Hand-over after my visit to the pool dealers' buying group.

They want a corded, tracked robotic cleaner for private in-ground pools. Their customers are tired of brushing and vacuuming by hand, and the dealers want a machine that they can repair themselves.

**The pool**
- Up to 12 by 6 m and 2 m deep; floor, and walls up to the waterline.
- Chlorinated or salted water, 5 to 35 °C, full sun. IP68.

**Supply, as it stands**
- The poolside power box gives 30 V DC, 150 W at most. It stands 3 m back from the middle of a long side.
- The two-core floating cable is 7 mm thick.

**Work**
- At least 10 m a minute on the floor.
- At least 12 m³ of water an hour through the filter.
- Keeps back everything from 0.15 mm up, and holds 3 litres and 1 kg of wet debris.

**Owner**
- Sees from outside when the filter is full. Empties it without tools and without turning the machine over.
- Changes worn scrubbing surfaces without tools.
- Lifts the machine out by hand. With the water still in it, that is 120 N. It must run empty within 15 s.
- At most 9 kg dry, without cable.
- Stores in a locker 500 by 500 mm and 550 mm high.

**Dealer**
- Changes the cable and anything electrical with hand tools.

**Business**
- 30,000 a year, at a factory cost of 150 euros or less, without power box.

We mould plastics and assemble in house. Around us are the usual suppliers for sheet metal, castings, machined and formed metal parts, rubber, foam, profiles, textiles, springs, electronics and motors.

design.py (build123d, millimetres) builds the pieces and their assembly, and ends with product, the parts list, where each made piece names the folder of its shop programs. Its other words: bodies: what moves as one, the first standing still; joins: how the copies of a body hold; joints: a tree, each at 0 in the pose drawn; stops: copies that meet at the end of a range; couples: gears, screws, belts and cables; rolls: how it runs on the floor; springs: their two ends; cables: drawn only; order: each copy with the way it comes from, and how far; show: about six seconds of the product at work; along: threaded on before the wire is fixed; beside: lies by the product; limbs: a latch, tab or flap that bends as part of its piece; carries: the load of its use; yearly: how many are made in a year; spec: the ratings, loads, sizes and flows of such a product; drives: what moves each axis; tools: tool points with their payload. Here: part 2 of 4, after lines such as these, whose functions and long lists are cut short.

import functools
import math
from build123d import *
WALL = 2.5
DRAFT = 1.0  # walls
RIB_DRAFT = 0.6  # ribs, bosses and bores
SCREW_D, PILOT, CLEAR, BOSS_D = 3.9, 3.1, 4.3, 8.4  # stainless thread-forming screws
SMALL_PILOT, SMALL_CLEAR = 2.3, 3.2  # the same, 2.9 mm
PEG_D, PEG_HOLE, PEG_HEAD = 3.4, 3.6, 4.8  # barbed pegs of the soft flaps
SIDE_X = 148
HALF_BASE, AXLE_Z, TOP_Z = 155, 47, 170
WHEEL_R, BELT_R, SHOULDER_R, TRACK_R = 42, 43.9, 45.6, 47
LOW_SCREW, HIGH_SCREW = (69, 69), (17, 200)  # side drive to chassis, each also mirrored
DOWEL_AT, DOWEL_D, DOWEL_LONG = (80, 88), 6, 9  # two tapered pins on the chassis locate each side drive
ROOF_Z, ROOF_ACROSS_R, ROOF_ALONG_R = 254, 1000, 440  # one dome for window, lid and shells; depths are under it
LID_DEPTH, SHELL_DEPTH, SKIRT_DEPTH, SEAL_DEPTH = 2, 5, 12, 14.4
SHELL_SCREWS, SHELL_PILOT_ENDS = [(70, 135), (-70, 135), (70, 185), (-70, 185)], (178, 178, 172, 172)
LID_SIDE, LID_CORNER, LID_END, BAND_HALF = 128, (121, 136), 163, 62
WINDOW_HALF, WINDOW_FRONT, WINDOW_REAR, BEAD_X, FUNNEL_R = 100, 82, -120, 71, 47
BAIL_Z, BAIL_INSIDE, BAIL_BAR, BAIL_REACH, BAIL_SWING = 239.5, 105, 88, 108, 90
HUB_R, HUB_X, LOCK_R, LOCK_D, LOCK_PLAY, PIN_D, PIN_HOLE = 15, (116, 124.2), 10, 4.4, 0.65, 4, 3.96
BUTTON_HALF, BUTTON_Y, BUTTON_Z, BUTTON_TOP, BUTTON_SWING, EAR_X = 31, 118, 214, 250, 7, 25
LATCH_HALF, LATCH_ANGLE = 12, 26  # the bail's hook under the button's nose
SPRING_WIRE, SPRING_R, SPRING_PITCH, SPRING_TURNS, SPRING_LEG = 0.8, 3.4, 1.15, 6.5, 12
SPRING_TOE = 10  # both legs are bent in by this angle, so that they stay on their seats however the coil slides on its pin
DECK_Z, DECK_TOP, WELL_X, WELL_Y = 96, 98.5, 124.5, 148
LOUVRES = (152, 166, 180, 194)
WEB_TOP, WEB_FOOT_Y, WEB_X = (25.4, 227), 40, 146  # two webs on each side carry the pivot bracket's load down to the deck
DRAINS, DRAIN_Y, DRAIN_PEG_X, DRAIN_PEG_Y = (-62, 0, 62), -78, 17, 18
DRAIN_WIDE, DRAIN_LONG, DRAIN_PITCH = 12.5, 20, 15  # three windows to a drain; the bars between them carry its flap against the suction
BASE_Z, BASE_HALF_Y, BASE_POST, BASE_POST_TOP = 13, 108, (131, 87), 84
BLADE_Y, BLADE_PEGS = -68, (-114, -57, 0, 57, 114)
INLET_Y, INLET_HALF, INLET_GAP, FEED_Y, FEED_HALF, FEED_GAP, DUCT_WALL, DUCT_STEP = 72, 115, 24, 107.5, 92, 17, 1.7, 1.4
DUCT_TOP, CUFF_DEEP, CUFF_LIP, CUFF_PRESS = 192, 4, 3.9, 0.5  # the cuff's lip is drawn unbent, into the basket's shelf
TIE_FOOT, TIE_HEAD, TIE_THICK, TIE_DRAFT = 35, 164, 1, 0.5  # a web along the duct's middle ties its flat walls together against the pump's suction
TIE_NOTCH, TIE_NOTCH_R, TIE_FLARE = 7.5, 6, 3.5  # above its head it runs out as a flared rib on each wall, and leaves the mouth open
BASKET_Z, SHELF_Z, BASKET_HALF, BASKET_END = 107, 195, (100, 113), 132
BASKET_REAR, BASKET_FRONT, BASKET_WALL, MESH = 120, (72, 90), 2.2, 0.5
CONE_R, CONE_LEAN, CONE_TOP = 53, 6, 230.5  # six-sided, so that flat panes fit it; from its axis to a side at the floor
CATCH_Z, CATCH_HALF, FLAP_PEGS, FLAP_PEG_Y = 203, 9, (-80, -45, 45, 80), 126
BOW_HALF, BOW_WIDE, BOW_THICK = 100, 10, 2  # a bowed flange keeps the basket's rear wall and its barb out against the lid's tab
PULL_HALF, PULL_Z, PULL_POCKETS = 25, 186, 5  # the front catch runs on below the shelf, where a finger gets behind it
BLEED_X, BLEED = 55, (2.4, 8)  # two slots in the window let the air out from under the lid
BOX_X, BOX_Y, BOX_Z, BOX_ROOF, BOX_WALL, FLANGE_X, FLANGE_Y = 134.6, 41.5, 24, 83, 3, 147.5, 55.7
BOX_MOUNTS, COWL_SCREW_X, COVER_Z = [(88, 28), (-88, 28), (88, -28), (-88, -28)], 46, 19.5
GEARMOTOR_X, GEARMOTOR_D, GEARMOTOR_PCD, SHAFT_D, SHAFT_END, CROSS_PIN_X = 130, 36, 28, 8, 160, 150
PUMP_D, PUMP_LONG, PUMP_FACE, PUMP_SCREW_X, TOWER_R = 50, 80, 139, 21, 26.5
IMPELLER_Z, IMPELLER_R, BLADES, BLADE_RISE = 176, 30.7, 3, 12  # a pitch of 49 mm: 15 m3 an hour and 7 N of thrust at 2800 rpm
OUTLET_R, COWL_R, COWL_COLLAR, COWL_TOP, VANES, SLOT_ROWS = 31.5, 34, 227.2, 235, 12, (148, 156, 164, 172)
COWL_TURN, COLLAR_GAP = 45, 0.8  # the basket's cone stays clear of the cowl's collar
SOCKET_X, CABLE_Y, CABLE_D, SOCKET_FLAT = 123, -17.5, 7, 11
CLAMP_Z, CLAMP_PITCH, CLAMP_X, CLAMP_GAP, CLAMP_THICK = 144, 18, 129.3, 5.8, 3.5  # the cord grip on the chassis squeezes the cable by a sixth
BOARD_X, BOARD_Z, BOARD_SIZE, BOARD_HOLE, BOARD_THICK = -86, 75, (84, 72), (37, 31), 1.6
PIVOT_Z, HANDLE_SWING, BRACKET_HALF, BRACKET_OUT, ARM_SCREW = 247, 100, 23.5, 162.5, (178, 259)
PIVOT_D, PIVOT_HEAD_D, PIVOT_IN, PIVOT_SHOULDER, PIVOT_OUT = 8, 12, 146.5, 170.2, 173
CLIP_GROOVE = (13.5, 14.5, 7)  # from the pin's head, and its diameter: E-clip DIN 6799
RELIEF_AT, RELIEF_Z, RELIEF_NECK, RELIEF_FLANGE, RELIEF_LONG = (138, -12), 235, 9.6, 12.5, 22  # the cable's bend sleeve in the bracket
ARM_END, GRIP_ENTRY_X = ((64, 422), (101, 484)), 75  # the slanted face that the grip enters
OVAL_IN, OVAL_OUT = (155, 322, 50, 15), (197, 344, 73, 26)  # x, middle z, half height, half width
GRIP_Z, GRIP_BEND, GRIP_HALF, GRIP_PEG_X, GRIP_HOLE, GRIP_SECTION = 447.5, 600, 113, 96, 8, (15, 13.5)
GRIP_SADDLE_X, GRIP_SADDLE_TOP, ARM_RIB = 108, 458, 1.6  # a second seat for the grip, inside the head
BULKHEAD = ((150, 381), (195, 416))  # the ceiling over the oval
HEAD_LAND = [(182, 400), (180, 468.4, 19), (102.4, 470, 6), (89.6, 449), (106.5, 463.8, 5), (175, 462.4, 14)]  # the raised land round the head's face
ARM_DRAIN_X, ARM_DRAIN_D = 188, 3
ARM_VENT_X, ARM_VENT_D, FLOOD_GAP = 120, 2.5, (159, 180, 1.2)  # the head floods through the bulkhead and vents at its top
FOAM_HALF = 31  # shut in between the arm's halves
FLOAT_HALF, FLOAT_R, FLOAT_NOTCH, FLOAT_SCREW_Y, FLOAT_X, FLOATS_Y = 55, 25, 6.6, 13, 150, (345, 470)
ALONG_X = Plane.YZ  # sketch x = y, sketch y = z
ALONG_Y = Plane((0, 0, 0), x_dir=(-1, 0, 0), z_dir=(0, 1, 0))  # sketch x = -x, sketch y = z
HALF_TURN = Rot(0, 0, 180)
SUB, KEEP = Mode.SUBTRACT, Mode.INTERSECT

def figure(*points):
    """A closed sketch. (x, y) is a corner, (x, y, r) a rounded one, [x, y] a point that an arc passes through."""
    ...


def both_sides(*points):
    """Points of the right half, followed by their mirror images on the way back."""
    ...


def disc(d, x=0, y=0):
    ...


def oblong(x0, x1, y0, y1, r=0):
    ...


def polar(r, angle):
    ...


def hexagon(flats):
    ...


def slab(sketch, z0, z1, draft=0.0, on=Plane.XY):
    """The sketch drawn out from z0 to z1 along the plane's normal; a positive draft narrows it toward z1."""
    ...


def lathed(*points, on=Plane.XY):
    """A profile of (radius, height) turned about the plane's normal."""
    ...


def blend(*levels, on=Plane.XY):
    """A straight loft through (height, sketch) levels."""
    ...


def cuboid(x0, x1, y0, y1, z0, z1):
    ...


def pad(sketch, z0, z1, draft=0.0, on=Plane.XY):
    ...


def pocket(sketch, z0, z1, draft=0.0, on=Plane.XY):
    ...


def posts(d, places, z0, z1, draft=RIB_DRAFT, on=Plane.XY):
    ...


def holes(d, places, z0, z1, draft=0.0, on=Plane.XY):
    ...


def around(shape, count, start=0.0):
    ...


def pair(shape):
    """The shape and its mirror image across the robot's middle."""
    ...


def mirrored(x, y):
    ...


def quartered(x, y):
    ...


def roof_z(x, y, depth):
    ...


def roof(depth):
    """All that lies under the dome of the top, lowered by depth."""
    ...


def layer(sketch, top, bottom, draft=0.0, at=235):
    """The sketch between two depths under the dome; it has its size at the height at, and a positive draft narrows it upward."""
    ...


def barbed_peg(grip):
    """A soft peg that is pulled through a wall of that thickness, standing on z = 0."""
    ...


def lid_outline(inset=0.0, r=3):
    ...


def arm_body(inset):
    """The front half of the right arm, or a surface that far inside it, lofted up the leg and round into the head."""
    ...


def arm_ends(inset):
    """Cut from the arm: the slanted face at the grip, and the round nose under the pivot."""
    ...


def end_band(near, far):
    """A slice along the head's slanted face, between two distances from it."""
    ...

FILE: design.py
@functools.cache
def arm_form(inset):
    """The arm's room, or its outside with the raised border of the head and the collar round the grip."""
    if inset:
        return arm_body(inset) - arm_ends(inset)
    proud = arm_body(-0.1)
    lands = [proud & slab(figure(*((-x, *rest) for x, *rest in HEAD_LAND)), 25, 40, on=ALONG_Y), proud & end_band(-3, 5.5)]
    entry = Pos(0, 0, GRIP_Z - GRIP_BEND) * Rot(0, math.degrees(math.asin(GRIP_ENTRY_X / GRIP_BEND)), 0) * Pos(0, 0, GRIP_BEND)
    collar = entry * slab(Face(Wire.make_ellipse(*(r + 1.5 for r in GRIP_SECTION))), -20, 20, on=ALONG_X)
    return (arm_body(0) + lands - arm_ends(0)) + (collar & end_band(-4, 1))


def oval():
    """The opening through both walls of the leg, smaller in the inner one."""
    wire = lambda x, z, high, wide: Wire.make_ellipse(high, wide, Plane((x, 0, z), x_dir=(0, 0, 1), z_dir=(1, 0, 0)))
    lead = [a + (a - b) * 0.2 for a, b in zip(OVAL_IN, OVAL_OUT)]
    return Solid.make_loft([wire(*lead), wire(*OVAL_OUT)], ruled=True)


def grip_body(grow=0.0, more=0.0):
    swing = math.degrees(math.asin((GRIP_HALF + more) / GRIP_BEND))
    section = Face(Wire.make_ellipse(GRIP_SECTION[0] + grow, GRIP_SECTION[1] + grow, Plane((0, 0, GRIP_BEND), x_dir=(0, -1, 0), z_dir=(1, 0, 0))))
    return Pos(0, 0, GRIP_Z - GRIP_BEND) * Solid.revolve(Rot(0, -swing, 0) * section, 2 * swing, Axis.Y)


GRIP_PEG = (-GRIP_PEG_X, GRIP_Z - GRIP_BEND + math.sqrt(GRIP_BEND ** 2 - GRIP_PEG_X ** 2))
ARM_DOWELS = {(-178, 428): 31.5, (-124, 433): 28.5}  # places and depths; they line the halves up for welding
ARM_SCREW_AT = (-ARM_SCREW[0], ARM_SCREW[1])


def arm_notches():
    pin = lathed((0, 155), (PIVOT_D / 2 + 0.15, 155), (PIVOT_D / 2 + 0.15, PIVOT_SHOULDER), (0, PIVOT_SHOULDER), on=Plane((0, 0, PIVOT_Z), z_dir=(1, 0, 0)))
    flood = cuboid(*FLOOD_GAP[:2], -FLOOD_GAP[2], FLOOD_GAP[2], 386, 408)
    return [oval(), grip_body(0.1, 3), pin, flood, slab(disc(ARM_DRAIN_D, ARM_DRAIN_X), 230, 240), slab(disc(ARM_VENT_D, ARM_VENT_X), 478, 490)]


def arm_half(*post):
    """What both halves of an arm share: the wall, a peg and a saddle for the grip, a bulkhead, a rib on each side of the pivot pin's head, and posts of that section."""
    (x0, z0), (x1, z1) = BULKHEAD
    ribs = [disc(12, *ARM_SCREW_AT), *(Pos(*p) * s for p in ARM_DOWELS for s in post), figure((-x0, z0), (-x1, z1), (-x1, z1 + ARM_RIB), (-x0, z0 + ARM_RIB)),
            oblong(-GRIP_SADDLE_X - ARM_RIB, -GRIP_SADDLE_X, 410, GRIP_SADDLE_TOP),
            *(oblong(-x - 2, -x, 230, ARM_SCREW[1] - 4.5) for x in (PIVOT_SHOULDER - 2.55, PIVOT_OUT + 0.8))]
    inside = [slab(disc(GRIP_HOLE - 0.4, *GRIP_PEG), 10, 40, -RIB_DRAFT, ALONG_Y), *(slab(rib, 0, 40, -RIB_DRAFT, ALONG_Y) for rib in ribs)]
    with BuildPart() as half:
        add(arm_form(0).cut(cuboid(0, 220, -10, 0, 200, 500), *arm_notches()))
        add(arm_form(WALL) - inside, mode=SUB)
        add(inside[0] & cuboid(80, 110, 10, 17, 420, 460))
        holes(3.6, [GRIP_PEG], 10, 28, 0.5, ALONG_Y)
    return half.part


def make_arm_back():
    """The half that the screw bites into; a dimple stands where the other has the screw's head."""
    with BuildPart() as half:
        add(arm_half(disc(6)))
        holes(PILOT + 0.15, [ARM_SCREW_AT], 0, 14.5, 0.5, ALONG_Y)
        holes(8.6, [ARM_SCREW_AT], 16.5, 30, -8, ALONG_Y)
        for place, deep in ARM_DOWELS.items():
            holes(3.2, [place], 0, deep, 0.5, ALONG_Y)
    return half.part


def make_arm_face():
    """The half that the screw goes through."""
    with BuildPart() as half:
        add(arm_half(disc(3.1), oblong(-2.8, 2.8, -0.55, 0.55), oblong(-0.55, 0.55, -2.8, 2.8)))  # four fins stiffen each post
        holes(CLEAR, [ARM_SCREW_AT], 0, 3, on=ALONG_Y)
        holes(8.2, [ARM_SCREW_AT], 3, 30, -DRAFT, ALONG_Y)
        posts(3, ARM_DOWELS, 0, -3, 3, ALONG_Y)
        mirror(about=Plane.XZ, mode=Mode.REPLACE)
    return half.part


def make_grip():
    """A blown tube. Each end lies in the end wall and the saddle of an arm, and is welded there; the arms' pegs go into its two cross holes."""
    with BuildPart() as grip:
        add(grip_body(0, 8))
        add(grip_body(-WALL, 9), mode=SUB)
        add(cuboid(-GRIP_HALF + 1, GRIP_HALF - 1, -20, 20, 400, 480), mode=KEEP)
        holes(GRIP_HOLE, mirrored(*GRIP_PEG), -20, 20, on=ALONG_Y)
    return grip.part


def foam_outline():
    return figure((-114, 440, 4), (-114, 468, 4), (-166, 470, 6), (-175, 458, 6), (-175, 440, 4))


def make_foam_core():
    """Closed-cell foam in the arm's head, which floats the handle upright; its apron hangs on the dowel posts."""
    apron = figure((-116.5, 444), (-117, 426, 4), (-171, 420, 4), (-185, 420, 4), (-185, 444, 4))
    with BuildPart() as foam:
        for side in (1, -1):
            pad(foam_outline(), 0, side * FOAM_HALF, 2, ALONG_Y)
            pad(apron, 0, side * 7, 2, ALONG_Y)
            holes(6.1, ARM_DOWELS, 0, side * 7, -2, ALONG_Y)
    return foam.part


BRACKET_PLATE = (WELL_X, WELL_X + 4)
BRACKET_FOOT, BRACKET_STEP, BRACKET_IN = 214.5, BAIL_Z - 6.6, LID_SIDE + 0.8
BRACKET_VENT_Z, BRACKET_VENT_D = PIVOT_Z + 8.5, 2.5  # it lets the air out of the dome, behind the arm


def bracket_form(inset):
    """A saddle between the shells with a dome on it for the pivot pin, which slopes down to the lid; the lid's edge lies over its step."""
    r, out, start = 14.5 - inset, BRACKET_OUT - inset, BRACKET_PLATE[1] - 1.4 + 0.6 * inset
    step = [(-120, BRACKET_STEP - inset), (-BRACKET_IN - inset, BRACKET_STEP - inset), (-BRACKET_IN - 0.15 - inset, 241 - inset)]
    saddle = slab(oblong(start, out + 0.4, inset - BRACKET_HALF, BRACKET_HALF - inset, 3 - 0.8 * inset), BRACKET_FOOT - inset, 245, DRAFT)
    plan = [(out - 0.3, r), (153, r - 0.8), [145 + 0.7 * inset, r - 5.3 + 0.3 * inset], (142 + inset, 0)]
    dome = Pos(0, 0, PIVOT_Z) * Solid.revolve(figure((out - 0.3, 0), *plan), 180, Axis.X)
    neck = slab(figure(*plan[:-1], plan[-1], [plan[2][0], -plan[2][1]], (153, 0.8 - r), (out - 0.3, -r)), PIVOT_Z, 228, -RIB_DRAFT)
    slope = figure((-148, 229), (-148, 257 - 1.5 * inset), [-139, 247.4 - 1.4 * inset], (-BRACKET_IN - 1 - inset, 241.2 - 1.3 * inset), (-BRACKET_IN - 0.8 - inset, 229))
    shoulder = slab(slope, -20, 20, on=ALONG_Y) & slab(oblong(120, 150, inset - 8, 8 - inset), 228, 260, 3)
    return (saddle & slab(figure((-120, 200), *step, (-170, 233 - inset), (-170, 200)), -30, 30, on=ALONG_Y)) + neck + dome + shoulder


def cable_recess(start, grow=0.0):
    """The plan of the bay in a bracket's side that the cable runs down in, from x = start."""
    (x, y), r = RELIEF_AT, RELIEF_FLANGE / 2 + 0.5 + grow
    return figure((start, y + r, 1), (x + r, y + r, r), (x + r, -30), (start, -30))


def cable_bay():
    """Under the shelf; lower down it reaches to the plate."""
    upper = slab(cable_recess(BRACKET_IN + WALL), RELIEF_Z, 205, -RIB_DRAFT)
    return upper + slab(cable_recess(BRACKET_PLATE[1] + 0.6, -0.1), BRACKET_STEP - WALL, 205, -RIB_DRAFT)


def bracket_room():
    rib = slab(oblong(PIVOT_IN + 1, PIVOT_IN + 4, -20, 20), PIVOT_Z - 8, 265, -RIB_DRAFT)
    return (bracket_form(WALL) & slab(oblong(110, BRACKET_OUT - WALL, -30, 30), 210, 265, RIB_DRAFT)) - rib - slab(cable_recess(120, WALL + 0.4), 262, 205, RIB_DRAFT)


def track_arch():
    """The foot of a bracket's outer wall arches over the track's shoulder, which has end play on the top wheel."""
    return slab(disc(2 * TRACK_R, 0, TOP_Z), BRACKET_OUT - 2 * WALL, BRACKET_OUT + WALL, on=ALONG_X)

def make_pivot_bracket():
    """Its plate is clamped between chassis and side drive, and carries the pin that the bail locks on."""
    (front, back), low = BRACKET_PLATE, HIGH_SCREW[1] - 7
    with BuildPart() as bracket:
        add(bracket_form(0))
        pad(figure((-front, low), (-front, BRACKET_STEP), (-back - 0.3, BRACKET_STEP), (-back + 0.07, low)), 2 - BRACKET_HALF, BRACKET_HALF - 2, on=ALONG_Y)
        add([bracket_room(), track_arch()], mode=SUB)
        posts(LOCK_D, [(0, BAIL_Z - LOCK_R)], front, HUB_X[0] + 4.2, DRAFT, ALONG_X)
        holes(CLEAR, mirrored(*HIGH_SCREW), 120, 130, on=ALONG_X)
        holes(PIVOT_D - 0.08, [(0, PIVOT_Z)], PIVOT_IN, 170, on=ALONG_X)
        pocket(disc(PIVOT_D + 1.6, 0, PIVOT_Z), BRACKET_OUT, BRACKET_OUT - 1, 45, ALONG_X)  # lead-in
        holes(BRACKET_VENT_D, [(0, BRACKET_VENT_Z)], PIVOT_IN, 170, on=ALONG_X)
        # a shelf with a keyhole: the bare cable is laid in from the side, and its sleeve is then pushed down into the hole
        pocket(cable_recess(BRACKET_IN + WALL), RELIEF_Z + WALL, 262, -DRAFT)
        add(cable_bay(), mode=SUB)
        holes(RELIEF_NECK, [RELIEF_AT], RELIEF_Z, RELIEF_Z + WALL)
        pocket(oblong(RELIEF_AT[0] - CABLE_D / 2 - 0.1, RELIEF_AT[0] + CABLE_D / 2 + 0.1, -30, RELIEF_AT[1]), RELIEF_Z, RELIEF_Z + WALL)
    return bracket.part


PIVOT_CHAMFER = 0.6


def make_pivot_pin():
    """Pressed into the loose bracket and kept there by an E-clip; its head is then shut in between two ribs of the arm's halves."""
    head, shank, r, (low, high, root) = PIVOT_OUT - PIVOT_SHOULDER, PIVOT_OUT - PIVOT_IN - 0.3, PIVOT_D / 2, CLIP_GROOVE
    with BuildPart() as pin:
        with BuildSketch(Plane.XZ):
            Polygon((0, 0), (PIVOT_HEAD_D / 2, 0), (PIVOT_HEAD_D / 2, head), (r, head), (r, low), (root / 2, low), (root / 2, high), (r, high), (r, shank), (0, shank), align=None)
        revolve(axis=Axis.Z)
        chamfer(pin.edges().group_by(Axis.Z)[-1], PIVOT_CHAMFER)
    return pin.part


def float_form(inset):
    long, r = FLOAT_HALF - inset, FLOAT_R - inset
    end, tip = long + 0.5, 6.7 - 0.7 * inset
    side = Edge.make_spline([(-end, tip), (-0.62 * long, 0.79 * r), (0, r), (0.62 * long, 0.79 * r), (end, tip)])
    profile = Face(Wire([side, *Wire.make_polygon([side @ 1, (end, 0), (-end, 0), side @ 0], close=False).edges()]))
    return Solid.revolve(Rot(-20, 0, 0) * profile, 220, Axis.X) & slab(oblong(-long, long, -30, 30), 0, 30, 2)


def make_float_half():
    """Two of these are screwed round the cable, one screw from each side, and pinch it in their notches."""
    with BuildPart() as half:
        add(float_form(0))
        inside = [slab(disc(9.6, 0, FLOAT_SCREW_Y), 0, 30, -RIB_DRAFT), slab(disc(6.2, 0, -FLOAT_SCREW_Y), 0, 30, -RIB_DRAFT)]
        add(float_form(2) - inside, mode=SUB)
        holes(SMALL_CLEAR, [(0, FLOAT_SCREW_Y)], 0, 2)
        holes(6.2, [(0, FLOAT_SCREW_Y)], 2, 30, -RIB_DRAFT)
        holes(SMALL_PILOT + 0.05, [(0, -FLOAT_SCREW_Y)], 0, 17, 0.5)
        holes(FLOAT_NOTCH, [(0, 0)], -60, 60, on=ALONG_X)
    return half.part


def make_float_foam():
    """Closed-cell foam, pushed onto the bosses of a float's half, since water gets in at the seam."""
    with BuildPart() as foam:
        add(float_form(2.05))
        add(slab(oblong(-42, 42, -30, 30), 0, 30, 3), mode=KEEP)
        holes(CABLE_D, [(0, 0)], -60, 60, on=ALONG_X)
        for side, r in ((1, 4.9), (-1, 3.2)):  # holes that grip the screw bosses, and open into notches further up
            y = side * FLOAT_SCREW_Y
            holes(2 * r - 0.7, [(0, y)], 0, 7, -RIB_DRAFT)
            pocket(figure((-r, y), [0, y - side * r], (r, y), (r, side * 30), (-r, side * 30)), 7, 30, -2)
    return foam.part


# ================================================================ canister
def window_outline(inset=0.0):
    x, r = WINDOW_HALF - inset, 16 - inset
    return figure((x, WINDOW_FRONT - 9 - inset, r), [0, WINDOW_FRONT - inset], (-x, WINDOW_FRONT - 9 - inset, r), (2 - x, WINDOW_REAR + 8 + inset, r), [0, WINDOW_REAR + inset], (x - 2, WINDOW_REAR + 8 + inset, r))


def bail_outline(grow, rear, ahead=0.0):
    """The bail lying flat, as a U; its outer edges follow the lid's."""
    x, inside, bar, reach = HUB_X[1] + 0.5 + grow, BAIL_INSIDE - grow, BAIL_BAR - grow, BAIL_REACH + grow + ahead
    return figure(*both_sides((inside, bar - 9, 12 - grow), (inside, rear), (x, rear), [x - 0.9, 48], (x - 3.7, reach - 11, 5 + grow), [0, reach]), [0, bar])


def band():
    """The lowered strip along the middle of lid and bail, which runs on into the shells' recesses."""
    return slab(oblong(-BAND_HALF, BAND_HALF, -170, 170), 200, 260, -3) - roof(LID_DEPTH + 1.3)


def rim_outline(inset=0.0):
    return oblong(inset - BASKET_HALF[1], BASKET_HALF[1] - inset, inset - BASKET_END, BASKET_END - inset, 10 - inset)


def hub_wells():
    return pair(slab(oblong(HUB_X[0] - 0.8, LID_SIDE - WALL, -HUB_R - 1, HUB_R + 1), 210, 260, -0.5))


def bracket_notches(top):
    """Room under the lid's edge for the brackets' steps."""
    return pair(slab(oblong(HUB_X[1] - 0.1, 135, -BRACKET_HALF - 1, BRACKET_HALF + 1), 225, top, RIB_DRAFT))


def button_window():
    seat, legs = BUTTON_Y + SPRING_SEAT + 0.14, BUTTON_Y + 6.9
    return slab(figure(*both_sides((EAR_X - 0.2, BAIL_REACH + 3.4), (EAR_X - 0.2, legs), (EAR_X - 4.4, legs), (EAR_X - 4.4, seat))), 245, 205, 0.5)


def catch_tab(half, foot):
    """A springy tab under an end of the lid, with a window for the basket's barb."""
    tab = slab(oblong(-half, half, BASKET_END + 0.3 + (CATCH_Z - 4 - foot) * 0.01, BASKET_END + 1.9 - (CATCH_Z - 4 - foot) * 0.01), foot, 240, -RIB_DRAFT)
    root = slab(oblong(0.5 - half, half - 0.5, BASKET_END - 1, BASKET_END + 1.2), CATCH_Z + 17, 240, -RIB_DRAFT)
    return ((tab + root) & roof(4.2)) - cuboid(-CATCH_HALF - 0.3, CATCH_HALF + 0.3, BASKET_END - 2, BASKET_END + 5, CATCH_Z, CATCH_Z + 5)


def pull_ribs():
    """The pockets between the ribs of the front tab's finger bar. A finger pulls the bar out with 11 N, and the lid then tilts off its rear tab.
    Ribs and bar lie flat in the tab, as the mould has no lifter for a lip"""
    pitch = 2 * (PULL_HALF - 3) / PULL_POCKETS
    between = figure(*both_sides((1, PULL_Z + 4), (pitch / 2 - 0.9, PULL_Z + 10)))
    return [Pos((k - (PULL_POCKETS - 1) / 2) * pitch, 0) * slab(between, BASKET_END, BASKET_END + 3, -DRAFT, ALONG_Y) for k in range(PULL_POCKETS)]


SPRING_LONG, SPRING_SEAT = SPRING_PITCH * SPRING_TURNS, SPRING_R + SPRING_WIRE / 2
SPRING_X = HUB_X[0] - SPRING_LONG - 1.9  # the inner end of the coil at each hub
SPRING_STARTS = (SPRING_X, -SPRING_X - SPRING_LONG)


def spring_seats(y0, y1, z0, z1):
    return pair(cuboid(BAIL_INSIDE - 0.3, HUB_X[0] - 0.5, y0, y1, z0, z1))


def end_rib():
    """It closes the gap between the lid's bowed end and the straight end of the well."""
    return slab(figure(*both_sides((79, WELL_Y - 2.1), (79, 170), (77.3, 170), (77.3, WELL_Y - 0.4))), 205, 240, -RIB_DRAFT)


def make_lid():
    """Its skirt and two ribs shut on the rim of the well, so that the pump draws through the duct."""
    with BuildPart() as lid:
        add(layer(lid_outline(), LID_DEPTH, SKIRT_DEPTH, DRAFT))
        add(layer(lid_outline(WALL, 5), LID_DEPTH + 3, 20, DRAFT) - around(end_rib(), 2), mode=SUB)
        add(layer(rim_outline(0.2), 4.5, SEAL_DEPTH, -RIB_DRAFT) - layer(rim_outline(2.2), 4, 20, RIB_DRAFT))  # the lip that shuts on the basket
        add(layer(bail_outline(2.5, -9.5, 0.6), 4.4, SEAL_DEPTH, -RIB_DRAFT) - bracket_notches(260))  # the trough that the bail lies in
        add([catch_tab(PULL_HALF, PULL_Z) - pull_ribs(), HALF_TURN * catch_tab(CATCH_HALF + 5, CATCH_Z - 4)])
        # under the button: a collar, and two ears for its pin
        add(layer(oblong(-EAR_X - WALL, EAR_X + WALL, BAIL_REACH + 1.5, BUTTON_Y + 8.8), 4.3, 17, -RIB_DRAFT))
        add(layer(oblong(6.4 - EAR_X, EAR_X - 6.4, BUTTON_Y + 6, BUTTON_Y + 10), LID_DEPTH + 3.05, 20, RIB_DRAFT), mode=SUB)
        ear = figure((BUTTON_Y - 5.5, 226), (BUTTON_Y - 4.5, BUTTON_Z - 0.4), [BUTTON_Y, BUTTON_Z - 4.5], (BUTTON_Y + 4.5, BUTTON_Z - 0.4), (BUTTON_Y + 5, 226))
        add(pair(slab(ear, EAR_X - 1, EAR_X + 4, on=ALONG_X) & slab(oblong(EAR_X - 0.2, EAR_X + 2.3, 100, 130), 227, 205, 0.5)))
        add(button_window(), mode=SUB)
        add(layer(bail_outline(0.7, -7.1, 0.8), 0, SKIRT_DEPTH, -RIB_DRAFT), mode=SUB)
        # level seats for the legs of the bail's springs, and room for their coils
        add(spring_seats(4, SPRING_LEG + 2, BAIL_Z - 5.3, BAIL_Z - SPRING_SEAT))
        add(spring_seats(4, SPRING_LEG + 2, BAIL_Z - SPRING_SEAT, BAIL_Z) + spring_seats(-4, 4, BAIL_Z - SPRING_SEAT - 0.2, BAIL_Z), mode=SUB)
        add(hub_wells(), mode=SUB)
        add(band(), mode=SUB)
        pocket(window_outline(5), 215, 260)
        holes(PIN_D + 0.2, [(0, BAIL_Z)], LID_SIDE - 4, 135, on=ALONG_X)
        holes(PIN_D + 0.2, [(0, BAIL_Z)], -135, 4 - LID_SIDE, on=ALONG_X)
        holes(PIN_HOLE, [(BUTTON_Y, BUTTON_Z)], -35, 35, on=ALONG_X)
    return lid.part


def make_window():
    """Clear, with two beads, the funnel that the jet leaves through, and a bleed slot on each side of it."""
    arc = Edge.make_three_point_arc(*((BEAD_X, y, roof_z(BEAD_X, y, depth)) for y, depth in ((-114, 2.4), (-26, 0.2), (62, 2.9))))
    bead = Solid.sweep(Face(Wire.make_circle(2.6, Plane(arc @ 0, z_dir=arc % 0))), Wire([arc])) - roof(1)
    throat, knee = COWL_R + 0.6, 238
    with BuildPart() as window:
        add(layer(window_outline(), 0, LID_DEPTH, 3, 245))
        add(layer(oblong(-BAND_HALF, BAND_HALF, -130, 90), 1, LID_DEPTH + 1.3) & slab(window_outline(0.6), 230, 260) - slab(window_outline(8), 229, 261))  # it follows the lid's lowered strip
        add(layer(window_outline(5.2), 1.2, 5, -DRAFT, 245) - slab(window_outline(7.6), 225, 260, 0.5))  # spigot in the lid's opening
        add(pair(bead))
        add(lathed((0, CONE_TOP), (throat + 2, CONE_TOP), (throat + 2.2, knee - 1), (FUNNEL_R + 0.8, ROOF_Z - 3.8), (FUNNEL_R + 3.8, ROOF_Z - 3.8), (FUNNEL_R + 3.3, ROOF_Z + 0.6), (0, ROOF_Z + 0.6)))
        add(lathed((0, CONE_TOP), (throat, CONE_TOP), (throat + 0.15, knee), (FUNNEL_R + 3.3, ROOF_Z + 3), (0, ROOF_Z + 3)), mode=SUB)
        add(pair(slab(oblong(BLEED_X - BLEED[0] / 2, BLEED_X + BLEED[0] / 2, -BLEED[1] / 2, BLEED[1] / 2, 1), ROOF_Z - 6, ROOF_Z, -DRAFT)), mode=SUB)
    return window.part


BAIL_RIBS = (-84, -56, -28, 28, 56, 84)
BUTTON_NOSE = BAIL_REACH - 1.9
BUTTON_FOOT = roof_z(0, BUTTON_NOSE, LID_DEPTH + 1.3) + 0.1


def latch(half, lift, end):
    """A wedge whose slope lies square to the line from the button's pin, so that a pull on the bail doesn't open the button."""
    slope = lambda y: (y, BUTTON_FOOT + lift + (y - BUTTON_NOSE) * math.tan(math.radians(LATCH_ANGLE)))
    return slab(figure(slope(BUTTON_NOSE - 1), slope(end), (end, BUTTON_FOOT - 2), (BUTTON_NOSE - 1, BUTTON_FOOT - 2)), -half, half, on=ALONG_X)


def hub_channel():
    """The arc that a lock pin runs in, open to the rear; the ceiling of its mouth stops the raised bail."""
    outer, up = LOCK_R + LOCK_D / 2 + LOCK_PLAY, BAIL_Z + 2.3
    channel = figure((-HUB_R - 2, up), (-HUB_R - 2, BAIL_Z - 2.8), (polar(outer, 193)[0], BAIL_Z - 2.8), [0, BAIL_Z - outer], (polar(outer, 10)[0], up), (4.4, up), (4.4, BAIL_Z - 2),
                     [0, BAIL_Z - 4.8], (-4.4, BAIL_Z - 2), (-4.4, up))
    return slab(channel, HUB_X[0] + 3.2, 126, -RIB_DRAFT, ALONG_X)


def make_bail():
    """A ribbed channel. Lying flat, the rims of its hubs pass under the brackets' pins and lock the canister."""
    ribs = [slab(oblong(x - 0.8, x + 0.8, 70, 115), 222, 250, -RIB_DRAFT) for x in BAIL_RIBS] + [slab(oblong(-130, 130, y - 0.8, y + 0.8), 222, 250, -RIB_DRAFT) for y in (22, 46, 70)]
    spine = (BAIL_INSIDE + HUB_X[1]) / 2
    corner = figure((spine - 0.8, SPRING_LEG + 3), (spine + 0.8, SPRING_LEG + 3), (spine + 0.8, 70), (spine - 0.8, 70)), figure((100, 84), (101, 82.8), (122, 101), (121, 102.2))
    ribs += [s for rib in corner for s in pair(slab(rib, 222, 250, -RIB_DRAFT))]
    hub = slab(disc(2 * HUB_R, 0, BAIL_Z), HUB_X[0] - 1, HUB_X[1], on=ALONG_X) & slab(oblong(HUB_X[0], 130, -20, 20), 248, 220, RIB_DRAFT)
    with BuildPart() as bail:
        add(layer(bail_outline(0, -0.5), LID_DEPTH, SKIRT_DEPTH - 0.1, RIB_DRAFT))
        pocket(oblong(-130, 130, -5, 4), 225, BAIL_Z + SPRING_SEAT + 0.15, DRAFT)
        add(layer(bail_outline(-2.2, -3), 5.2, 20, RIB_DRAFT) - ribs, mode=SUB)
        add(band(), mode=SUB)
        add(pair(hub & roof(LID_DEPTH + 0.3)))
        add(spring_seats(3, SPRING_LEG + 2, 225, BAIL_Z + SPRING_SEAT), mode=SUB)
        add(latch(LATCH_HALF, -0.1, BAIL_REACH - 0.3))
        add(pair(hub_channel()), mode=SUB)
        add(pair(slab(disc(PIN_HOLE, 0, BAIL_Z), HUB_X[0] - 0.5, 126, on=ALONG_X)), mode=SUB)
    return bail.part


BUTTON_RIM = [(100, BUTTON_FOOT), (BAIL_REACH + 3.5, BUTTON_FOOT), (135, BUTTON_FOOT - 5)]


def button_cap(inset):
    nose, top = BUTTON_NOSE + inset, BUTTON_TOP - inset
    plan = figure(*both_sides((BUTTON_HALF - inset, nose - 0.5, 3.4 - inset), (BUTTON_HALF - 2 - inset, 128 - inset, 4 - inset), [0, 130 - inset]))
    side = figure((100, 220), (135, 220), (135, top - 6), (116, top), (112 + 0.7 * inset, top - 0.5), (nose - 0.5, BUTTON_FOOT + 0.4 - 0.4 * inset), (100, BUTTON_FOOT - 4))
    return slab(plan, 228, 255, 3) & slab(side, -40, 40, on=ALONG_X)


def make_button():
    """Its nose lies over the bail's hook; tilted forward on its pin, it lets the bail go."""
    back, stop = BUTTON_Y - SPRING_SEAT, BAIL_REACH + 3.6
    leg = figure((stop - 0.1, 247.3), (stop + 0.2, BUTTON_Z + 5), (BUTTON_Y - 4, BUTTON_Z - 1.4), [BUTTON_Y + 1, BUTTON_Z - 4.1], (BUTTON_Y + 4.2, BUTTON_Z), (BUTTON_Y + 4.55, 246.8), (BUTTON_Y - 2.5, 248.6))
    with BuildPart() as button:
        add(button_cap(0))
        add(button_cap(2.2), mode=SUB)
        pocket(figure(*BUTTON_RIM, (135, 215), (100, 215)), -40, 40, on=ALONG_X)
        add(latch(LATCH_HALF + 1, 0.05, BAIL_REACH + 2.5), mode=SUB)
        pad(oblong(2 - EAR_X, EAR_X - 2, back - 1.8, back), BUTTON_Z + 5, BUTTON_TOP - 1.8, -0.5)
        add(pair(slab(leg, EAR_X - 5, EAR_X, on=ALONG_X) & slab(oblong(EAR_X - 3.6, EAR_X - 0.5, 100, 130), 250, 205, 0.5)))
        holes(PIN_D + 0.2, [(BUTTON_Y, BUTTON_Z)], -35, 35, on=ALONG_X)
    return button.part


def make_torsion_spring():
    """Coils about z; both legs point along x and toe in, one over and one under the pin."""
    half_turn = Edge.make_helix(SPRING_PITCH, SPRING_PITCH / 2, SPRING_R)
    coils = [Pos(0, 0, k * SPRING_PITCH / 2) * Rot(0, 0, 90 + 180 * k) * half_turn for k in range(int(2 * SPRING_TURNS))]
    lead = math.degrees(math.atan2(SPRING_PITCH, 2 * math.pi * SPRING_R))
    with BuildLine() as leg:
        knee = JernArc((0, 0), polar(1, lead), SPRING_R, -lead - SPRING_TOE)
        PolarLine(knee @ 1, SPRING_LEG - knee.length, -SPRING_TOE)
    ends = Pos(0, SPRING_R, 0) * Rot(-90, 0, 0), Pos(0, -SPRING_R, SPRING_LONG) * Rot(90, 0, 0)
    path = Wire([*coils, *(end * edge for end in ends for edge in leg.edges())])
    with BuildPart() as spring:
        with BuildSketch(Plane(path @ 0, z_dir=path % 0)):
            Circle(SPRING_WIRE / 2)
        sweep(path=path)
    return spring.part


def basket_plan(z, inset=0.0):
    """Half width, rear y and front y of the basket's tapering part at a height."""
    t = (z - BASKET_Z) / (SHELF_Z - BASKET_Z)
    mix = lambda a, b: a + (b - a) * t
    return mix(BASKET_HALF[0], BASKET_HALF[1] - 0.5) - inset, -mix(BASKET_REAR, BASKET_END - 0.5) + inset, mix(*BASKET_FRONT) - inset


def basket_form(inset):
    low, high = BASKET_Z + inset, SHELF_Z + inset
    plan = lambda z: oblong(-basket_plan(z, inset)[0], *basket_plan(z, inset), 9.5 - inset)
    x, rear, _ = basket_plan(high, inset)
    collar = slab(oblong(-x, x, rear, -rear, 9.5 - inset), high, 245, -DRAFT)
    return blend((low, plan(low)), (high, plan(high))) + collar


def cone_r(z):
    return CONE_R - (z - BASKET_Z) * math.tan(math.radians(CONE_LEAN))


def cone(inset=0.0, low=BASKET_Z, high=CONE_TOP):
    return slab(hexagon(2 * (cone_r(low) - inset)), low, high, CONE_LEAN)


CONE_SILL, CONE_WINDOW, BASKET_FEET, KEEL_Y, SIDE_BAR_Y = 115, 216, [*mirrored(93, 66), *mirrored(93, -111)], -62, -14
MESH_FOOT, MESH_HEAD = BASKET_Z + 3.5, SHELF_Z - 0.5
CONE_MESH = (MESH_FOOT, CONE_WINDOW + 5)
CONE_SIDE = Plane((0, -cone_r(MESH_FOOT), MESH_FOOT), x_dir=(1, 0, 0), z_dir=(0, *polar(1, 180 - CONE_LEAN)))


def cone_shut_off():
    """The mould's halves meet on these sides, which run from the inside of the windows' sills to the outside of their heads."""
    low, high = cone_r(CONE_SILL) - BASKET_WALL - 0.1, cone_r(CONE_WINDOW) + 0.2
    return slab(hexagon(2 * low), CONE_SILL - 1, CONE_WINDOW + 1, math.degrees(math.atan2(low - high, CONE_WINDOW - CONE_SILL + 2)))


def cone_windows():
    """Six, between a hoop at the foot and one at the head: their inner and their outer halves, each with the draft of its mould half."""
    wedge = figure(*both_sides(polar(20, 65), polar(70, 65)))
    inner, outer = slab(wedge, CONE_SILL, CONE_WINDOW, RIB_DRAFT) & cone_shut_off(), (slab(wedge, CONE_WINDOW, CONE_SILL, RIB_DRAFT) - cone_shut_off()) & cone(-0.5)
    return around(inner, 6), around(outer, 6)


def wall_plane(which):
    """The inner face of a basket wall, seen from outside, from its foot."""
    (x0, r0, f0), (x1, r1, f1) = basket_plan(BASKET_Z, BASKET_WALL), basket_plan(SHELF_Z, BASKET_WALL)
    foot, head, along = {"side": ((x0, 0), (x1, 0), (0, 1, 0)), "front": ((0, f0), (0, f1), (-1, 0, 0)), "rear": ((0, r0), (0, r1), (1, 0, 0))}[which]
    up = Vector(*head, SHELF_Z) - Vector(*foot, BASKET_Z)
    return Plane((*foot, BASKET_Z), x_dir=along, z_dir=Vector(along).cross(up))


def pane(which, z0, z1, margin, left=None, right=None, arch=0, r=3):
    """A four-sided field on a basket wall, that far from the wall's corners unless its edge is given; its head may arch down to the right."""
    def span(z):
        x, rear, front = basket_plan(z, margin)
        a, b = (rear, front) if which == "side" else (-x, x)
        return a if left is None else left, b if right is None else right
    (a, b), c, d, head = span(z0), span(z1)[0], span(z1 - arch)[1], z1 - BASKET_Z
    crown = [[(c + d) / 2, head - arch / 4]] if arch else []
    return figure((a, z0 - BASKET_Z, r), (b, z0 - BASKET_Z, r), (d, head - arch, r), *crown, (c, head, r))


def wall_window(which, *field):
    """The opening of a field, straight along the way that its slide leaves."""
    on = wall_plane(which)
    way = Vector(on.z_dir.X, on.z_dir.Y).normalized()
    return Solid.extrude(Pos(-way) * on.location * pane(which, *field), way * 5)


def floor_fields(grow=0.0):
    x, rear, front = basket_plan(BASKET_Z, 12 - grow)
    return oblong(-x, x, rear, front + 3, 4)


def shelf_draft():
    """The slope under the shelf, for the slide that forms it."""
    root = BASKET_FRONT[1] + 0.5
    return slab(figure((root, SHELF_Z), (140, SHELF_Z + 0.5), (140, SHELF_Z - 2), (root, SHELF_Z - 2)), -120, 120, on=ALONG_X)


def make_basket():
    """A frame of bars round a cone that stands over the pump; it stands on its feet, and its shelf lies on the duct's cuff."""
    bar, rows = 5, ((115, 147), (155, 190))
    with BuildPart() as basket:
        add(basket_form(0) & roof(SEAL_DEPTH))
        add(basket_form(BASKET_WALL), mode=SUB)
        add(cone())
        add(cone(BASKET_WALL, high=COWL_COLLAR + COLLAR_GAP), mode=SUB)
        holes(2 * COWL_R + 1.2, [(0, 0)], COWL_COLLAR, CONE_TOP)
        add([half for halves in cone_windows() for half in halves], mode=SUB)
        add(shelf_draft(), mode=SUB)
        # windows in walls and floor
        sides = [wall_window("side", *z, 13, *edges) for z, arch in zip(rows, (0, 13)) for edges in ((None, SIDE_BAR_Y - bar), (SIDE_BAR_Y + bar, None, arch))]
        add([s for side in sides for s in pair(side)], mode=SUB)
        add([wall_window("rear", *z, 13, *edges) for z in rows for edges in ((None, -bar), (bar, None))], mode=SUB)
        add([wall_window("front", rows[0][0], rows[1][1], 13, *edges) for edges in ((None, -bar), (bar, None))], mode=SUB)
        add(slab(floor_fields(), BASKET_Z - 1, BASKET_Z + 3).cut(slab(hexagon(2 * CONE_R + 10), 100, 115), cuboid(-4, 4, -130, 130, 100, 115), cuboid(-130, 130, -4, 4, 100, 115)), mode=SUB)
        stay = lambda which, at: slab(oblong(at - 2.6, at + 2.6, 4, SHELF_Z - BASKET_Z - 3), BASKET_WALL - 0.5, BASKET_WALL + 1.6, 20, wall_plane(which))
        add([*pair(stay("side", SIDE_BAR_Y)), stay("front", 0)])
        bow = figure(*both_sides((BOW_HALF, 1 - BASKET_END), (BOW_HALF, -BASKET_END - BOW_WIDE / 2, 3), [0, -BASKET_END - BOW_WIDE]))
        add(slab(bow, BASKET_Z, CATCH_Z) & slab(oblong(-BASKET_END, BASKET_END, SHELF_Z, SHELF_Z + BOW_THICK), 1 - BASKET_END, -WELL_Y, DRAFT, ALONG_Y))
        posts(8.4, BASKET_FEET, BASKET_Z + 1, DECK_TOP, DRAFT)
        holes(4.6, BASKET_FEET, DECK_TOP, BASKET_Z, DRAFT)
        pad(oblong(-1.7, 1.7, KEEL_Y - 6, KEEL_Y + 6), BASKET_Z + 1, DECK_TOP, DRAFT)
        # feed opening, holes for the flap's pegs, and the barbs for the lid's tabs
        pocket(oblong(-FEED_HALF, FEED_HALF, FEED_Y - FEED_GAP / 2, FEED_Y + FEED_GAP / 2, 4), SHELF_Z - 1, SHELF_Z + 4)
        holes(PEG_HOLE, [(x, FLAP_PEG_Y) for x in FLAP_PEGS], SHELF_Z - 1, SHELF_Z + 4)
        barb = figure((BASKET_END - 1, CATCH_Z), (BASKET_END + 1.4, CATCH_Z), (BASKET_END + 1.4, CATCH_Z + 1), (BASKET_END - 1, CATCH_Z + 5.5))
        add(around(slab(barb, -CATCH_HALF, CATCH_HALF, on=ALONG_X), 2))
        guard = figure((BASKET_END - 1.5, SHELF_Z + 0.6), (BASKET_END + 9, SHELF_Z + 0.8), (BASKET_END + 9, SHELF_Z + 3), (BASKET_END - 1.5, CATCH_Z + 6))
        add(pair(slab(guard, 0, 50, on=ALONG_X) & slab(oblong(-PULL_HALF - 5, -PULL_HALF - 3, SHELF_Z, 220), BASKET_END - 2, BASKET_END + 10, DRAFT, ALONG_Y)))  # on each side of the lid's pull
    return basket.part


def mesh_outline(which):
    if which == "floor":
        return Face(floor_fields(4).outer_wire(), [hexagon(2 * CONE_R + 1).outer_wire()])
    if which == "cone":
        foot, head = (cone_r(z) * math.tan(math.radians(30)) - 0.4 for z in CONE_MESH)
        return figure(*both_sides((foot, 0, 1.5), (head, (CONE_MESH[1] - CONE_MESH[0]) / math.cos(math.radians(CONE_LEAN)), 1.5)))
    return pane(which, MESH_FOOT, MESH_HEAD, 9.7)


def mesh(which):
    """Polyester mesh of 100 micron, welded along all its edges to the dirty side of the frame."""
    with BuildPart() as cloth:
        pad(mesh_outline(which), 0, MESH)
    return cloth.part


def make_side_mesh():
    return mesh("side")


def make_front_mesh():
    return mesh("front")


def make_rear_mesh():
    return mesh("rear")


def make_floor_mesh():
    return mesh("floor")


def make_cone_mesh():
    return mesh("cone")


FLAP_Z, FLAP_THICK, FLAP_EDGE = SHELF_Z + BASKET_WALL, 1.2, 3


def make_check_flap():
    """The flow lifts it; without flow it keeps the debris in."""
    with BuildPart() as flap:
        pad(oblong(-FEED_HALF - 4, FEED_HALF + 4, FEED_Y - FEED_GAP / 2 - 4, FLAP_PEG_Y + FLAP_EDGE, 3), FLAP_Z, FLAP_Z + FLAP_THICK)
        add([Pos(x, FLAP_PEG_Y, FLAP_Z) * Rot(180, 0, 0) * barbed_peg(BASKET_WALL) for x in FLAP_PEGS])
    return flap.part


# ================================================================ chassis and water ways
WELL_ROOM = [(DECK_TOP, 109, 117, 16), (119.5, 112.4, 144.8, 30.6), (175, 121.5, 145.4, 30.6), (245, 122.25, 146.15, 30.6)]  # height, half width, half length, corner
WELL_OUTSIDE = [(DECK_Z, 111.2, 118, 18.5), (118, 114.7, WELL_Y, 33), (174, WELL_X, WELL_Y, 33), (244, WELL_X, WELL_Y, 33)]


def well_form(inside):
    """The filter well's outside or its room; its floor rises toward the ends, over the rollers."""
    return blend(*((z, oblong(-x, x, -y, y, r)) for z, x, y, r in (WELL_ROOM if inside else WELL_OUTSIDE)))


def well_wall(z):
    """Half width and half length of the well's room at a height, where the screws' heads bear."""
    (z0, *low), (z1, *high) = next(rows for rows in zip(WELL_ROOM, WELL_ROOM[1:]) if z <= rows[1][0])
    return [a + (b - a) * (z - z0) / (z1 - z0) for a, b in zip(low, high)]


def ledge_line(drop):
    """The arc of the ledge under the seam between lid and shells."""
    return [(-WELL_Y - 2, 201.3 - drop), [0, 229 - drop], (WELL_Y + 2, 201.3 - drop)]


DUCT_LEAN = math.degrees(math.atan2(FEED_Y - INLET_Y, SHELF_Z - BASE_Z))
DUCT_PLACE = Pos(0, INLET_Y, BASE_Z) * Rot(-DUCT_LEAN, 0, 0)
DUCT_LONG = math.hypot(FEED_Y - INLET_Y, SHELF_Z - BASE_Z)


def duct_form(grow):
    """Along the duct's own axis: it narrows from the inlet to the basket's feed opening."""
    def level(z):
        t = z / DUCT_LONG
        x, y = INLET_HALF + (FEED_HALF - INLET_HALF) * t + grow, (INLET_GAP + (FEED_GAP - INLET_GAP) * t) / 2 + grow
        return z, oblong(-x, x, -y, y, 4 + grow)
    return blend(level(-8), level(DUCT_LONG + 8))


def duct_hole(z0, z1, grow):
    """An upright slot that the leaning duct just passes between two heights."""
    box = ((DUCT_PLACE * duct_form(grow)) & cuboid(-200, 200, 0, 200, z0, z1)).bounding_box()
    return oblong(box.min.X, box.max.X, box.min.Y, box.max.Y, 3.5 + grow)


def level_cut(z0, z1):
    return DUCT_PLACE.inverse() * cuboid(-200, 200, -50, 250, z0, z1)

def tie_form():
    """The web's thickness along the duct's axis."""
    half = TIE_THICK / 2 + (TIE_HEAD - TIE_FOOT) * math.tan(math.radians(TIE_DRAFT))
    flared = half + (DUCT_LONG - TIE_HEAD) * math.tan(math.radians(TIE_FLARE))
    return slab(figure(*both_sides((TIE_THICK / 2, TIE_FOOT), (half, TIE_HEAD), (flared, DUCT_LONG))), -INLET_GAP, INLET_GAP, on=ALONG_Y)


def tie_notch():
    mouth = TIE_NOTCH + (DUCT_LONG - TIE_HEAD) * math.tan(math.radians(DRAFT))
    return slab(figure(*both_sides((TIE_NOTCH, TIE_HEAD, TIE_NOTCH_R), (mouth, DUCT_LONG))), -FEED_HALF, FEED_HALF, on=ALONG_X)


def make_inlet_duct():
    """It stands on the base plate; its shoulder bears under the chassis."""
    with BuildPart() as duct:
        add(duct_form(DUCT_WALL) & level_cut(DECK_Z - 1, DUCT_TOP))
        add(duct_form(DUCT_WALL + DUCT_STEP) & level_cut(BASE_Z + WALL, DECK_Z - 0.1))
        add(duct_form(0), mode=SUB)
        add(duct_form(DUCT_STEP) & level_cut(BASE_Z, DECK_Z - 2.1), mode=SUB)
        add((tie_form() - tie_notch()) & duct_form(DUCT_WALL - 0.1) & level_cut(BASE_Z, DUCT_TOP))
    return duct.part


def cuff_form(*levels):
    """A loft through level outlines round the duct's mouth, each given by its height over the mouth and its distance from the bore."""
    t, lean = (DUCT_TOP - BASE_Z) / (SHELF_Z - BASE_Z), math.radians(DUCT_LEAN)
    x, y = INLET_HALF + (FEED_HALF - INLET_HALF) * t, (INLET_GAP + (FEED_GAP - INLET_GAP) * t) / 2
    middle = lambda z: INLET_Y + (z - BASE_Z) * math.tan(lean)
    outline = lambda z, g: oblong(-x - g, x + g, middle(z) - (y + g) / math.cos(lean), middle(z) + (y + g) / math.cos(lean), 4 + g)
    return DUCT_PLACE.inverse() * blend(*((DUCT_TOP + h, outline(DUCT_TOP + h, g)) for h, g in levels))


def cuff_room():
    """All that lies under the lip's edge, which slopes with the shelf."""
    return DUCT_PLACE.inverse() * Pos(0, 0, CUFF_PRESS) * (shelf_draft() + cuboid(-120, 120, 80, 140, DUCT_TOP - 10, SHELF_Z - 1))


def make_duct_cuff():
    """Stretched onto the duct's mouth. Its lip of 40 Shore A shuts under the basket's shelf with 2 N, and takes up the scatter of the mouldings."""
    with BuildPart() as cuff:
        add(cuff_form((-CUFF_DEEP, 3.2), (0, 3.3), (CUFF_LIP, 5.4)))
        add(cuff_form((-CUFF_DEEP, 0.3), (0.8, 0.3)), mode=SUB)
        add(cuff_form((0.8, 2.8), (CUFF_LIP, 4.55)), mode=SUB)
        add(duct_form(DUCT_WALL - 0.15) & level_cut(DUCT_TOP - CUFF_DEEP - 1, DUCT_TOP), mode=SUB)
        add(cuff_room(), mode=KEEP)
    return cuff.part


def cowl_bore(z):
    """The radius inside the cowl, from the deck up to the impeller."""
    return COWL_R + 1 + (OUTLET_R - COWL_R - 0.7) * (z - DECK_TOP) / (IMPELLER_Z + 4 - DECK_TOP)


GUIDE_POST = (CABLE_Y + CABLE_D / 2 + 2.3, TOP_Z)  # it keeps the cable off the top axle
CLAMP_SCREWS = [(CABLE_Y + s * CLAMP_PITCH / 2, CLAMP_Z) for s in (1, -1)]
COWL_SCREWS = [polar(COWL_SCREW_X, COWL_TURN + a) for a in (0, 180)]


def web_y(z):
    return WEB_FOOT_Y + (WEB_TOP[0] - WEB_FOOT_Y) * (z - DECK_Z) / (WEB_TOP[1] - DECK_Z)


def side_web():
    """It stiffens the well's wall beside the pivot bracket, and ties the ledge, the louvres and the deck together."""
    low, high = DECK_Z + 1, WEB_TOP[1]
    strip = figure((web_y(low) - 0.65, low), (web_y(low) + 0.65, low), (web_y(high) + 0.65, high), (web_y(high) - 0.65, high))
    side = figure((-110, low), (-WEB_X, low), (-WEB_X, HIGH_SCREW[1]), (-134, high), (-110, high))
    return slab(strip, WEB_X, 110, -RIB_DRAFT, ALONG_X) & slab(side, 0, 60, on=ALONG_Y)


def make_chassis():
    """The filter well, with a deck and four legs for the side drives, and louvres behind the shells' windows."""
    with BuildPart() as chassis:
        add(well_form(False) & roof(SKIRT_DEPTH + 0.2))
        add(cuboid(-130, 130, -10, 100, 210, 250) - roof(SEAL_DEPTH + 0.2), mode=SUB)  # under the lid's trough
        add(pair(slab(figure((-105, DECK_Z), (-105, DECK_Z + 2.9), (-SIDE_X, DECK_Z + 2.3), (-SIDE_X, DECK_Z)), -97, 97, on=ALONG_Y)))
        foot = LOW_SCREW[1] - 7
        leg = slab(figure((-SIDE_X, DECK_Z + 1), (-SIDE_X, foot), (2.8 - SIDE_X, foot), (3.15 - SIDE_X, DECK_Z + 1)), 50, 100, on=ALONG_Y) & slab(figure((57, 98), (61, foot), (78, foot), (96, 98)), -160, 160, on=ALONG_X)
        dowel = lathed((0, -1), (DOWEL_D / 2, -1), (DOWEL_D / 2 - 0.07, DOWEL_LONG - 3), (DOWEL_D / 2 - 1.5, DOWEL_LONG), (0, DOWEL_LONG), on=Plane((SIDE_X, *DOWEL_AT), z_dir=(1, 0, 0)))
        fin = lambda y: figure((112, y), (WEB_X - 0.5, y), (142, 88), (128, 120), (112, 120))
        fins = [slab(fin(web_y(z)), z - 2, z + 2) & slab(oblong(20, 130, z - 0.7, z + 0.7), 147, 105, -RIB_DRAFT, ALONG_X) for z in LOUVRES]
        ledge = slab(figure(*ledge_line(0.3), *ledge_line(2.9)[::-1]), 123, 134, RIB_DRAFT, ALONG_X) & slab(oblong(BRACKET_HALF + 0.5, 120, 190, 240), 123, 135, DRAFT, ALONG_X)
        add([Rot(0, 0, a) * s for shape in (leg, dowel, ledge, side_web(), *fins) for s in pair(shape) for a in (0, 180)])
        # for the cable: a guide post, and two bosses with a toothed saddle for the cord grip
        posts(4.4, [GUIDE_POST], 116, 143, RIB_DRAFT, ALONG_X)
        posts(BOSS_D, CLAMP_SCREWS, CLAMP_X, 116, -RIB_DRAFT, ALONG_X)
        add([slab(oblong(CABLE_Y - CLAMP_PITCH / 2, CABLE_Y + CLAMP_PITCH / 2, z - 0.7, z + 0.7), CLAMP_X - CLAMP_GAP, 116, -DRAFT, ALONG_X) for z in (CLAMP_Z - 2.6, CLAMP_Z + 2.6)])
        holes(PILOT + 0.15, CLAMP_SCREWS, CLAMP_X, CLAMP_X - 10.8, 0.5, ALONG_X)
        posts(BOSS_D, quartered(*BASE_POST), BASE_POST_TOP, DECK_Z + 1, -RIB_DRAFT)
        add(well_form(True), mode=SUB)
        holes(PILOT + 0.15, quartered(*BASE_POST), BASE_POST_TOP, DECK_Z + 0.5, 0.5)
        holes(2 * HUB_R + 4, [(0, BAIL_Z)], -140, 140, on=ALONG_X)  # seats of the bail's hubs
        # in the floor: pump tower, duct, drains, plug and screws
        holes(2 * cowl_bore(DECK_TOP), [(0, 0)], DECK_Z - 1, DECK_TOP + 1)
        pocket(duct_hole(DECK_Z, DECK_TOP, DUCT_WALL + 0.2), DECK_Z - 1, DECK_TOP + 0.01)
        drain = slab(oblong(-DRAIN_WIDE / 2, DRAIN_WIDE / 2, -DRAIN_LONG / 2, DRAIN_LONG / 2, 4), DECK_Z - 1, DECK_TOP + 1)
        add([Pos(x + k * DRAIN_PITCH, DRAIN_Y) * drain for x in DRAINS for k in (-1, 0, 1)], mode=SUB)
        holes(PEG_HOLE, [(x + s * DRAIN_PEG_X, DRAIN_Y + DRAIN_PEG_Y) for x in DRAINS for s in (1, -1)], DECK_Z - 1, DECK_TOP + 1)
        notch = figure((SOCKET_X - 10.5, CABLE_Y - 20, 5), (SIDE_X + 10, CABLE_Y - 21), (SIDE_X + 10, CABLE_Y + 21), (SOCKET_X - 10.5, CABLE_Y + 20, 5))
        pocket(notch, DECK_Z - 1, DECK_Z + 3.2)  # room for two fingers at the plug's ring
        holes(CLEAR, BOX_MOUNTS + COWL_SCREWS, DECK_Z - 1, DECK_TOP + 1)
        add([s for p in mirrored(*HIGH_SCREW) for s in pair(slab(disc(CLEAR, *p), 120, 126, on=ALONG_X))], mode=SUB)
        add([s for p in mirrored(*LOW_SCREW) for s in pair(slab(disc(CLEAR, *p), 143, 150, on=ALONG_X))], mode=SUB)
        holes(CLEAR, SHELL_SCREWS, -150, 150, on=ALONG_Y)
    return chassis.part


BASE_VENTS = [(x, -90) for x in (-90, -45, 0, 45, 90)]


def make_base_plate():
    """The underside, with the suction mouth and the slots that it drains through."""
    top = BASE_Z + WALL
    with BuildPart() as base:
        pad(oblong(0.6 - SIDE_X, SIDE_X - 0.6, -BASE_HALF_Y, BASE_HALF_Y, 6), top + 3.5, BASE_Z, 3)
        pocket(oblong(2.8 - SIDE_X, SIDE_X - 2.8, 2.2 - BASE_HALF_Y, BASE_HALF_Y - 2.2, 3.8), top + 3.5, top, 3)
        pocket(oblong(-150, 150, -58, 58), top, top + 4)  # room for the motor cover's screws
        seat = duct_hole(top, top + 3, DUCT_WALL + DUCT_STEP + 0.2)
        add(slab(duct_hole(top, top + 3, DUCT_WALL + DUCT_STEP + 1.8), top - 1, top + 3, DRAFT) - slab(seat, top, top + 4))
        pocket(duct_hole(top - 0.1, top, DUCT_STEP), top, BASE_Z, -25)
        posts(12.6, quartered(*BASE_POST), BASE_POST_TOP, BASE_Z + 1, -RIB_DRAFT)
        holes(8.4, quartered(*BASE_POST), BASE_POST_TOP - WALL, BASE_Z - 1, -RIB_DRAFT)
        holes(CLEAR, quartered(*BASE_POST), BASE_POST_TOP - WALL, BASE_POST_TOP)
        holes(PEG_HOLE, [(x, BLADE_Y + 6) for x in BLADE_PEGS], BASE_Z - 1, top + 1)
        add([slab(oblong(x - 17, x + 17, y - 4, y + 4, 3.9), BASE_Z - 1, top + 1) for x, y in BASE_VENTS], mode=SUB)
        add([slab(oblong(x - 1, x + 1, -44, 44), top - 1, top + 3.5, DRAFT) for x in (-100, -50, 0, 50, 100)])  # ribs under the motor block
    return base.part


def make_blade():
    """A soft lip behind the mouth, which confines the suction."""
    half = BLADE_PEGS[-1] + 8
    with BuildPart() as blade:
        pad(figure((BLADE_Y + 11, BASE_Z), (BLADE_Y - 1.2, BASE_Z), (BLADE_Y - 0.6, 1.5), (BLADE_Y + 0.6, 1.5), (BLADE_Y + 1.2, BASE_Z - 2), (BLADE_Y + 11, BASE_Z - 2)), -half, half, on=ALONG_X)
        add([Pos(x, BLADE_Y + 6, BASE_Z) * barbed_peg(WALL) for x in BLADE_PEGS])
    return blade.part


def make_drain_flap():
    """The pump sucks it shut; out of the water it lets the well run empty."""
    with BuildPart() as flap:
        pad(oblong(-25, 25, -14, DRAIN_PEG_Y + 4.5, 4), 0, -FLAP_THICK)
        add([Pos(s * DRAIN_PEG_X, DRAIN_PEG_Y) * barbed_peg(WALL) for s in (1, -1)])
    return flap.part


# ================================================================ motor block
def box_plan(grow):
    return oblong(-BOX_X - grow, BOX_X + grow, -BOX_Y - grow, BOX_Y + grow, 9 + grow)


def box_room():
    return slab(box_plan(0), BOX_Z, BOX_ROOF, RIB_DRAFT)


BOARD_HOLES = [(BOARD_X + x, y) for x, y in quartered(*BOARD_HOLE)]
MOTOR_SCREWS = [(y, AXLE_Z + z) for y, z in (polar(GEARMOTOR_PCD / 2, 45 + 90 * k) for k in range(4))]
TOWER_TOP = PUMP_FACE + BOX_WALL
